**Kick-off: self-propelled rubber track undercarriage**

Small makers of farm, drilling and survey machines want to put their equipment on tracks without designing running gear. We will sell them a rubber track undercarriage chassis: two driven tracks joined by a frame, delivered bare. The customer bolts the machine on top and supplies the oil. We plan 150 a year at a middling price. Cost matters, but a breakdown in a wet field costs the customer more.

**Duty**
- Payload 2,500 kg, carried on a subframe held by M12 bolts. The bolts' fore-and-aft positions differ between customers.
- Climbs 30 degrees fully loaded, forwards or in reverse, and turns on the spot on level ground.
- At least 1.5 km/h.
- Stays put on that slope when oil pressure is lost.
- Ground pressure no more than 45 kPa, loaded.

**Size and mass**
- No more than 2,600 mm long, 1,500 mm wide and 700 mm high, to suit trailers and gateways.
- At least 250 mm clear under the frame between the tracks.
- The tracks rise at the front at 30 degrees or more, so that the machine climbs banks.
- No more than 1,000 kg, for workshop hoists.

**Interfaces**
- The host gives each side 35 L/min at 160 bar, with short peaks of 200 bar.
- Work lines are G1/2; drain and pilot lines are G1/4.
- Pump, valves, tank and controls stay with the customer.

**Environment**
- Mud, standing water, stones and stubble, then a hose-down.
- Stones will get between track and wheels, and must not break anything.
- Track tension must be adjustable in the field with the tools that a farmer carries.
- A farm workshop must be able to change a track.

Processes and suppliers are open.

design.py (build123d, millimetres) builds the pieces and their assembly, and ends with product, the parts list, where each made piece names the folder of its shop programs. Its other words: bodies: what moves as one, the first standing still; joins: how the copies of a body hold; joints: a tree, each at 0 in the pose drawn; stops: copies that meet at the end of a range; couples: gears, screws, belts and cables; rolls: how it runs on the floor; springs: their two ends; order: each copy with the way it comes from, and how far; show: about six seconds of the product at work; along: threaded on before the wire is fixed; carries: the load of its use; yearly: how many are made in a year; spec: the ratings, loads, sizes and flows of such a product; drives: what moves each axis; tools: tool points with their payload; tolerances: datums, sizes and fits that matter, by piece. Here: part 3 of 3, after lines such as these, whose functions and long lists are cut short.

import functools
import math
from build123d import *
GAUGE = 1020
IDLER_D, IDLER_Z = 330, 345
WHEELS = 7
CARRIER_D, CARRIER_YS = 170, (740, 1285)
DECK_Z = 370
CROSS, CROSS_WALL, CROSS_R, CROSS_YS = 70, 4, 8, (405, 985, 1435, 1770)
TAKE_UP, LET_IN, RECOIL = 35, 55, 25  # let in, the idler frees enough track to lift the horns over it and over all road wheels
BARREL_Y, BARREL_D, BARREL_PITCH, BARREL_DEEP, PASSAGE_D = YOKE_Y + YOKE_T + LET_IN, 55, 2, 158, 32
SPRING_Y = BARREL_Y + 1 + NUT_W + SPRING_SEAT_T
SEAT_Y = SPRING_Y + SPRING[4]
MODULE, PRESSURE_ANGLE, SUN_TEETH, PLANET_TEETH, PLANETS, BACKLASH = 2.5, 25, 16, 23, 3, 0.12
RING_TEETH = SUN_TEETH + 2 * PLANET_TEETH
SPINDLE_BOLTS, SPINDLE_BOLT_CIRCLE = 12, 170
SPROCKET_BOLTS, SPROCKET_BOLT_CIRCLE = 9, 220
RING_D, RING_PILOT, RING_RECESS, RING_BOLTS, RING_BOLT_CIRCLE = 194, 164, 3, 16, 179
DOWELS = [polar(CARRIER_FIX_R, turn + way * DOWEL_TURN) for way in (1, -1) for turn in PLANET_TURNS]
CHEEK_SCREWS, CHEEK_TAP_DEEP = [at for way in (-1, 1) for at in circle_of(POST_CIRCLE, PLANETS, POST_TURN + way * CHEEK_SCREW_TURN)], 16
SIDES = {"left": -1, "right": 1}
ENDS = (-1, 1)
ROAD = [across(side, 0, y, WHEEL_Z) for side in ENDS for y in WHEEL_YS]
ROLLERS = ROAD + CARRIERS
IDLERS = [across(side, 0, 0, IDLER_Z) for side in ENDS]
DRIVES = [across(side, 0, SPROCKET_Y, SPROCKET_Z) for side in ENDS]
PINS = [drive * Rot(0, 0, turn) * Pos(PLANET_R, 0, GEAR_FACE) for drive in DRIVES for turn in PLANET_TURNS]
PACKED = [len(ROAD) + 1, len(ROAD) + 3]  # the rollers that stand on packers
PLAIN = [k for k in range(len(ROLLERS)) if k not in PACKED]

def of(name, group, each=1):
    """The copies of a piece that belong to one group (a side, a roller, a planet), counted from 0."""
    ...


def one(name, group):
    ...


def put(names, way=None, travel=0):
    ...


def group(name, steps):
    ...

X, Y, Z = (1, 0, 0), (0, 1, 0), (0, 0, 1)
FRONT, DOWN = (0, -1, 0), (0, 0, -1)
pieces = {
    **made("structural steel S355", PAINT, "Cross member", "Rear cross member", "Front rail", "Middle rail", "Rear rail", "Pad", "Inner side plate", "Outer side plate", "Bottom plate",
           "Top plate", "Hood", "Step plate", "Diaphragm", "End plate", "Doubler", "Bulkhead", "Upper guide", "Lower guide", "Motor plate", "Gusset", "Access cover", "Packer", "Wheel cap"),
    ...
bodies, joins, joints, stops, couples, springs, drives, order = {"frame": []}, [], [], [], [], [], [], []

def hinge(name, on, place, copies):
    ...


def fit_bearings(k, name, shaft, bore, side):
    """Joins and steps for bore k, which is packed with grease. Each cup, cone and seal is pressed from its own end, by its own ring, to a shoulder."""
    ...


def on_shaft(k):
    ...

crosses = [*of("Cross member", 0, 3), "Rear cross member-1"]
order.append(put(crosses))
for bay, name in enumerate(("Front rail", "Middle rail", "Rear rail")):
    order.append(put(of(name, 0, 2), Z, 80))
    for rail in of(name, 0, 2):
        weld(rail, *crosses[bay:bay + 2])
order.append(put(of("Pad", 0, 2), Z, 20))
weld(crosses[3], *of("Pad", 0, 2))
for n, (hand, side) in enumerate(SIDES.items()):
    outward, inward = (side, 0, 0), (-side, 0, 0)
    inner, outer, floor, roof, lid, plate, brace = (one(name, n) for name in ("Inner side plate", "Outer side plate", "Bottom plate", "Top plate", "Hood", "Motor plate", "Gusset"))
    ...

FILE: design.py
# Rollers
for k, place in enumerate(ROLLERS):
    on_road = k < len(ROAD)
    n, number = divmod(k, WHEELS) if on_road else divmod(k - len(ROAD), len(CARRIER_YS))
    hand, side = list(SIDES.items())[n]
    name = f"{hand} {'road wheel' if on_road else 'carrier'} {number + 1}"
    shaft, keys, caps, locks, bolts = one("Roller shaft", k), of("Wheel key", k, 2), of("Wheel cap", k, 2), of("Lock washer", k, 2), of("Cap bolt", k, 2)
    wheels = of("Road wheel", k, 2) if on_road else of("Carrier wheel", k - len(ROAD), 2)
    hinge(name, "frame", place, [shaft, *on_shaft(k), *keys, *wheels, *caps, *locks, *bolts])
    couples.append({"follows": name, "drive": f"{hand} track", "between": [wheels[0], one("Sprocket", n)], "belt": f"{hand.title()} track-1"})
    way = DOWN if on_road else Z
    bore = one("Roller housing", k) if on_road else one("Carrier housing", k - len(ROAD))
    steps = fit_bearings(k, name, shaft, bore, side) + [put(keys, Z if on_road else DOWN, 20)]
    order.append(group(name, steps + [put(parts[e], (side * end, 0, 0), 70) for parts in (wheels, caps, locks, bolts) for e, end in enumerate(ENDS)]))
    if k in PACKED:
        order.append(put(one("Packer", n), Z, 30))
    order += [put(f"@{name}", way, 220 if on_road else 110), put(of("Packer screw", n, 4) if k in PACKED else of("Foot screw", PLAIN.index(k), 4), way, 40)]

for n, (hand, side) in enumerate(SIDES.items()):
    outward, inward, track = (side, 0, 0), (-side, 0, 0), f"{hand.title()} track-1"

    # Final drive: the sun turns three planets on fixed pins, and they turn the ring with the hub and sprocket.
    drive, rotor = f"{hand} track", f"{hand} motor"
    axle, drum, seal, wheel, ring, cover, holder = (one(name, n) for name in ("Spindle", "Hub", "Hub seal", "Sprocket", "Ring gear", "Gear cover", "Planet carrier"))
    sun, case, output, cheek = (one(name, n) for name in ("Sun shaft", "Motor case", "Motor shaft", "Carrier cheek"))
    cones, cups, dowels, post_dowels = of("Hub bearing cone", n, 2), of("Hub bearing cup", n, 2), of("Dowel", n, len(DOWELS)), of("Post dowel", n, PLANETS)
    pins, gears, rollers, washers = of("Planet pin", n, PLANETS), of("Planet", n, PLANETS), of("Needle bearing", n, 2 * PLANETS), of("Thrust washer", n, 2 * PLANETS)
    wheel_screws, ring_screws, plugs = of("Sprocket screw", n, SPROCKET_BOLTS), of("Ring screw", n, RING_BOLTS), of("Oil plug", n, 2)
    plug_rings = of("Plug ring", n, 2)
    hinge(drive, "frame", DRIVES[n], [drum, seal, *cups, wheel, *wheel_screws, ring, cover, *ring_screws, *plug_rings, *plugs])
    hinge(rotor, "frame", DRIVES[n], [sun, output])
    for p in range(PLANETS):
        name, pair = f"{hand} planet {p + 1}", rollers[2 * p:2 * p + 2]
        hinge(name, "frame", PINS[n * PLANETS + p], [gears[p], *pair])
        couples.append({"follows": name, "drive": drive, "ratio": RING_TEETH / PLANET_TEETH, "between": [gears[p], ring]})
        joins += [[pins[p], holder, "press"], [post_dowels[p], holder, "press"], *[[roller, gears[p], "press"] for roller in pair]]
        order.append(group(name, [put(gears[p]), put(pair[0], inward, 35), put(pair[1], outward, 35)]))
    couples.append({"follows": rotor, "drive": f"{hand} planet 1", "ratio": -PLANET_TEETH / SUN_TEETH, "between": [sun, gears[0]]})
    joins += [[part, drum, "press"] for part in (seal, *cups)] + [[part, axle, "press"] for part in cones + dowels]
    drives.append({"joint": drive, "by": [case, output], "rated": 2400, "peak": 3000, "speed": 167, "brake": True})
    order += [group(f"{hand} planet carrier", [put(holder), put(pins, outward, 90), put(post_dowels, outward, 45), put(one("Shim", n), inward, 10)]),
              group(f"{hand} hub", [put(drum), put([cones[0], cups[0]], inward, 60), put(seal, inward, 30)]),
              group(f"{hand} reducer", [put(axle), put(one("Spigot seal", n), inward, 20), put(dowels, outward, 30), put(f"@{hand} hub", outward, 110), put([cones[1], cups[1]], outward, 70),
                                        put(f"@{hand} planet carrier", outward, 40), put(of("Carrier screw", n, PLANETS), outward, 120), put(washers[::2], outward, 80),
                                        *[put(f"@{hand} planet {p + 1}", outward, 80) for p in range(PLANETS)], put(washers[1::2], outward, 20), put(cheek, outward, 20),
                                        put(of("Cheek screw", n, len(CHEEK_SCREWS)), outward, 30), put(ring, outward, 90), put(cover, outward, 30),
                                        put(ring_screws, outward, 110), put(plug_rings, outward, 10), put(plugs, outward, 20)]),
              put(f"@{hand} reducer", outward, 160), put(of("Spindle screw", n, SPINDLE_BOLTS), inward, 50), put(wheel, outward, 180), put(wheel_screws, outward, 50),
              group(f"{hand} motor", [put([case, output]), put(of("Port plug", n, 2), (0, -side, 0), 20), put(one("Small plug", n), DOWN, 20), put(("Drain elbow-1", "Small plug-3")[n], Z, 20)]),
              put(sun, inward, 240), put(f"@{hand} motor", inward, 70), put(of("Motor screw", n, 4), inward, 230)]

    # Tensioner: grease pushes the ram out against the track; a shock pushes the whole barrel back against the spring.
    k = len(ROLLERS) + n
    disc, pivot, bridge, rod, rod_screw = (one(name, n) for name in ("Idler", "Idler axle", "Yoke", "Ram", "Ram screw"))
    cylinder, scraper, collar, coil, seat, nut = (one(name, n) for name in ("Barrel", "Wiper", "Front seat", "Recoil spring", "Rear seat", "Lock nut"))
    piston, valve = [one(name, n) for name in ("Guide ring", "Ram seal", "Ram washer", "Seal screw")], [one(name, n) for name in ("Valve ring", "Grease valve")]
    blocks, axle_screws, screws = of("Slide block", n, 2), of("Axle screw", n, 2), of("Yoke screw", n, 4)
    recoil, take_up, x = f"{hand} recoil", f"{hand} take-up", side * GAUGE / 2
    bodies[recoil] = [cylinder, scraper, collar, nut, *valve]
    bodies[take_up] = [pivot, *on_shaft(k), *blocks, *axle_screws, bridge, *screws, rod, rod_screw, *piston]
    # The track's pull works the recoil. Grease, shut in by the valve's ball, holds the take-up; the track must stretch or go slack for it to move
    joints += [{"name": recoil, "type": "slide", "on": "frame", "moves": recoil, "at": [x, SEAT_Y, IDLER_Z], "axis": Y, "range": [0, RECOIL], "holds_by": "load"},
               {"name": take_up, "type": "slide", "on": recoil, "moves": take_up, "at": [x, BARREL_Y + LET_IN, IDLER_Z], "axis": FRONT, "range": [-LET_IN, TAKE_UP], "holds_by": "load"}]
    hinge(f"{hand} idler", take_up, IDLERS[n], [disc, *of("Bearing outer ring", k, 2), *of("Shaft seal", k, 2), one("Grease nipple", k)])
    couples.append({"follows": f"{hand} idler", "drive": drive, "between": [disc, wheel], "belt": track})
    stops += [{"joint": recoil, "at": 0, "between": [cylinder, seat]}, {"joint": recoil, "at": RECOIL, "between": [cylinder, one("Step plate", n)]},
              {"joint": take_up, "at": -LET_IN, "between": [bridge, cylinder]}, {"joint": take_up, "at": TAKE_UP, "between": [blocks[0], of("Stop screw", n, 2)[0]]}]
    springs.append({"copy": coil, "from": [recoil, [x, SPRING_Y, IDLER_Z]], "to": ["frame", [x, SEAT_Y, IDLER_Z]]})
    joins.append([scraper, cylinder, "press"])
    steps = fit_bearings(k, f"{hand} idler", pivot, disc, side)
    # A press holds the spring at its fitted length while the nut goes on.
    order += [group(f"{hand} spring unit", [put(cylinder), put(scraper, FRONT, 20), put(seat, FRONT, 350), put(coil, FRONT, 350), put(collar, FRONT, 50), put(nut, FRONT, 30)]),
              group(f"{hand} yoke", [put(rod), *[put(part, Y, 30) for part in piston], put(bridge, FRONT, 20), put(rod_screw, FRONT, 40)]),
              group(f"{hand} idler", steps + [put(parts[e], way, 30) for parts in (blocks, axle_screws) for e, way in enumerate((inward, outward))] + [put(f"@{hand} yoke", Y, 30), put(screws, Y, 50)]),
              put(f"@{hand} spring unit", FRONT, 800), *[put(part, outward, 90) for part in valve], put(f"@{hand} idler", FRONT, 480), put(of("Stop screw", n, 2), Z, 140),
              {"put": [track], "in_place": "wound"},  # hooked over the sprocket and lifted over the let-in idler and the wheels
              put(one("Access cover", n), outward, 20), put(of("Cover screw", n, 2), outward, 20)]

PAYLOAD = 2500  # kg

# Supply: none on board. The host machine brings 160 bar (200 at peak) and 35 L/min to the two G1/2 ports of each motor, releases the brakes
# through the G1/4 ports under them and takes the case drains. Its stop button unloads the pump, and the brakes close. All ports are plugged for delivery.
product = {
    "name": "Rubber track undercarriage chassis",
    "yearly": 150,
    "pieces": pieces,
    "bodies": bodies,
    "joins": joins,
    "joints": joints,
    "stops": stops,
    "couples": couples,
    "springs": springs,
    "drives": drives,
    "order": order,
    # Spindle, planet carrier and cheek are a match-marked set. Each pair is screwed together while its dowel holes are drilled and reamed,
    # and the planet pins' seats are reamed in line through cheek and carrier.
    "tolerances": {"together": [["Spindle", "Planet carrier"], ["Planet carrier", "Carrier cheek"]]},
    "rolls": {"along": FRONT, "wheels": [["left road wheel 1", "Road wheel-1"], ["right road wheel 1", "Road wheel-15"]], "driven_by": "left road wheel 1"},
    "tools": [{"on": "Cross member-2", "at": [0, CROSS_YS[1], DECK_Z], "payload_kg": PAYLOAD}],
    "carries": [{"on": crosses, "newtons": PAYLOAD * 9.81}],
    "show": [{"move": {"left track": 360, "right track": 360}, "seconds": 2.2}, {"move": {"left track": 630, "right track": 90}, "seconds": 1.8},
             {"move": {"left recoil": RECOIL, "right recoil": RECOIL}, "seconds": 0.5}, {"move": {"left recoil": 0, "right recoil": 0}, "seconds": 0.5}],
    "spec": {"grams": 860000,
             "loads": [{"joint": "left track", "newton_metres": 3000}, {"in": "Barrel-1", "bar": 440}]},
}
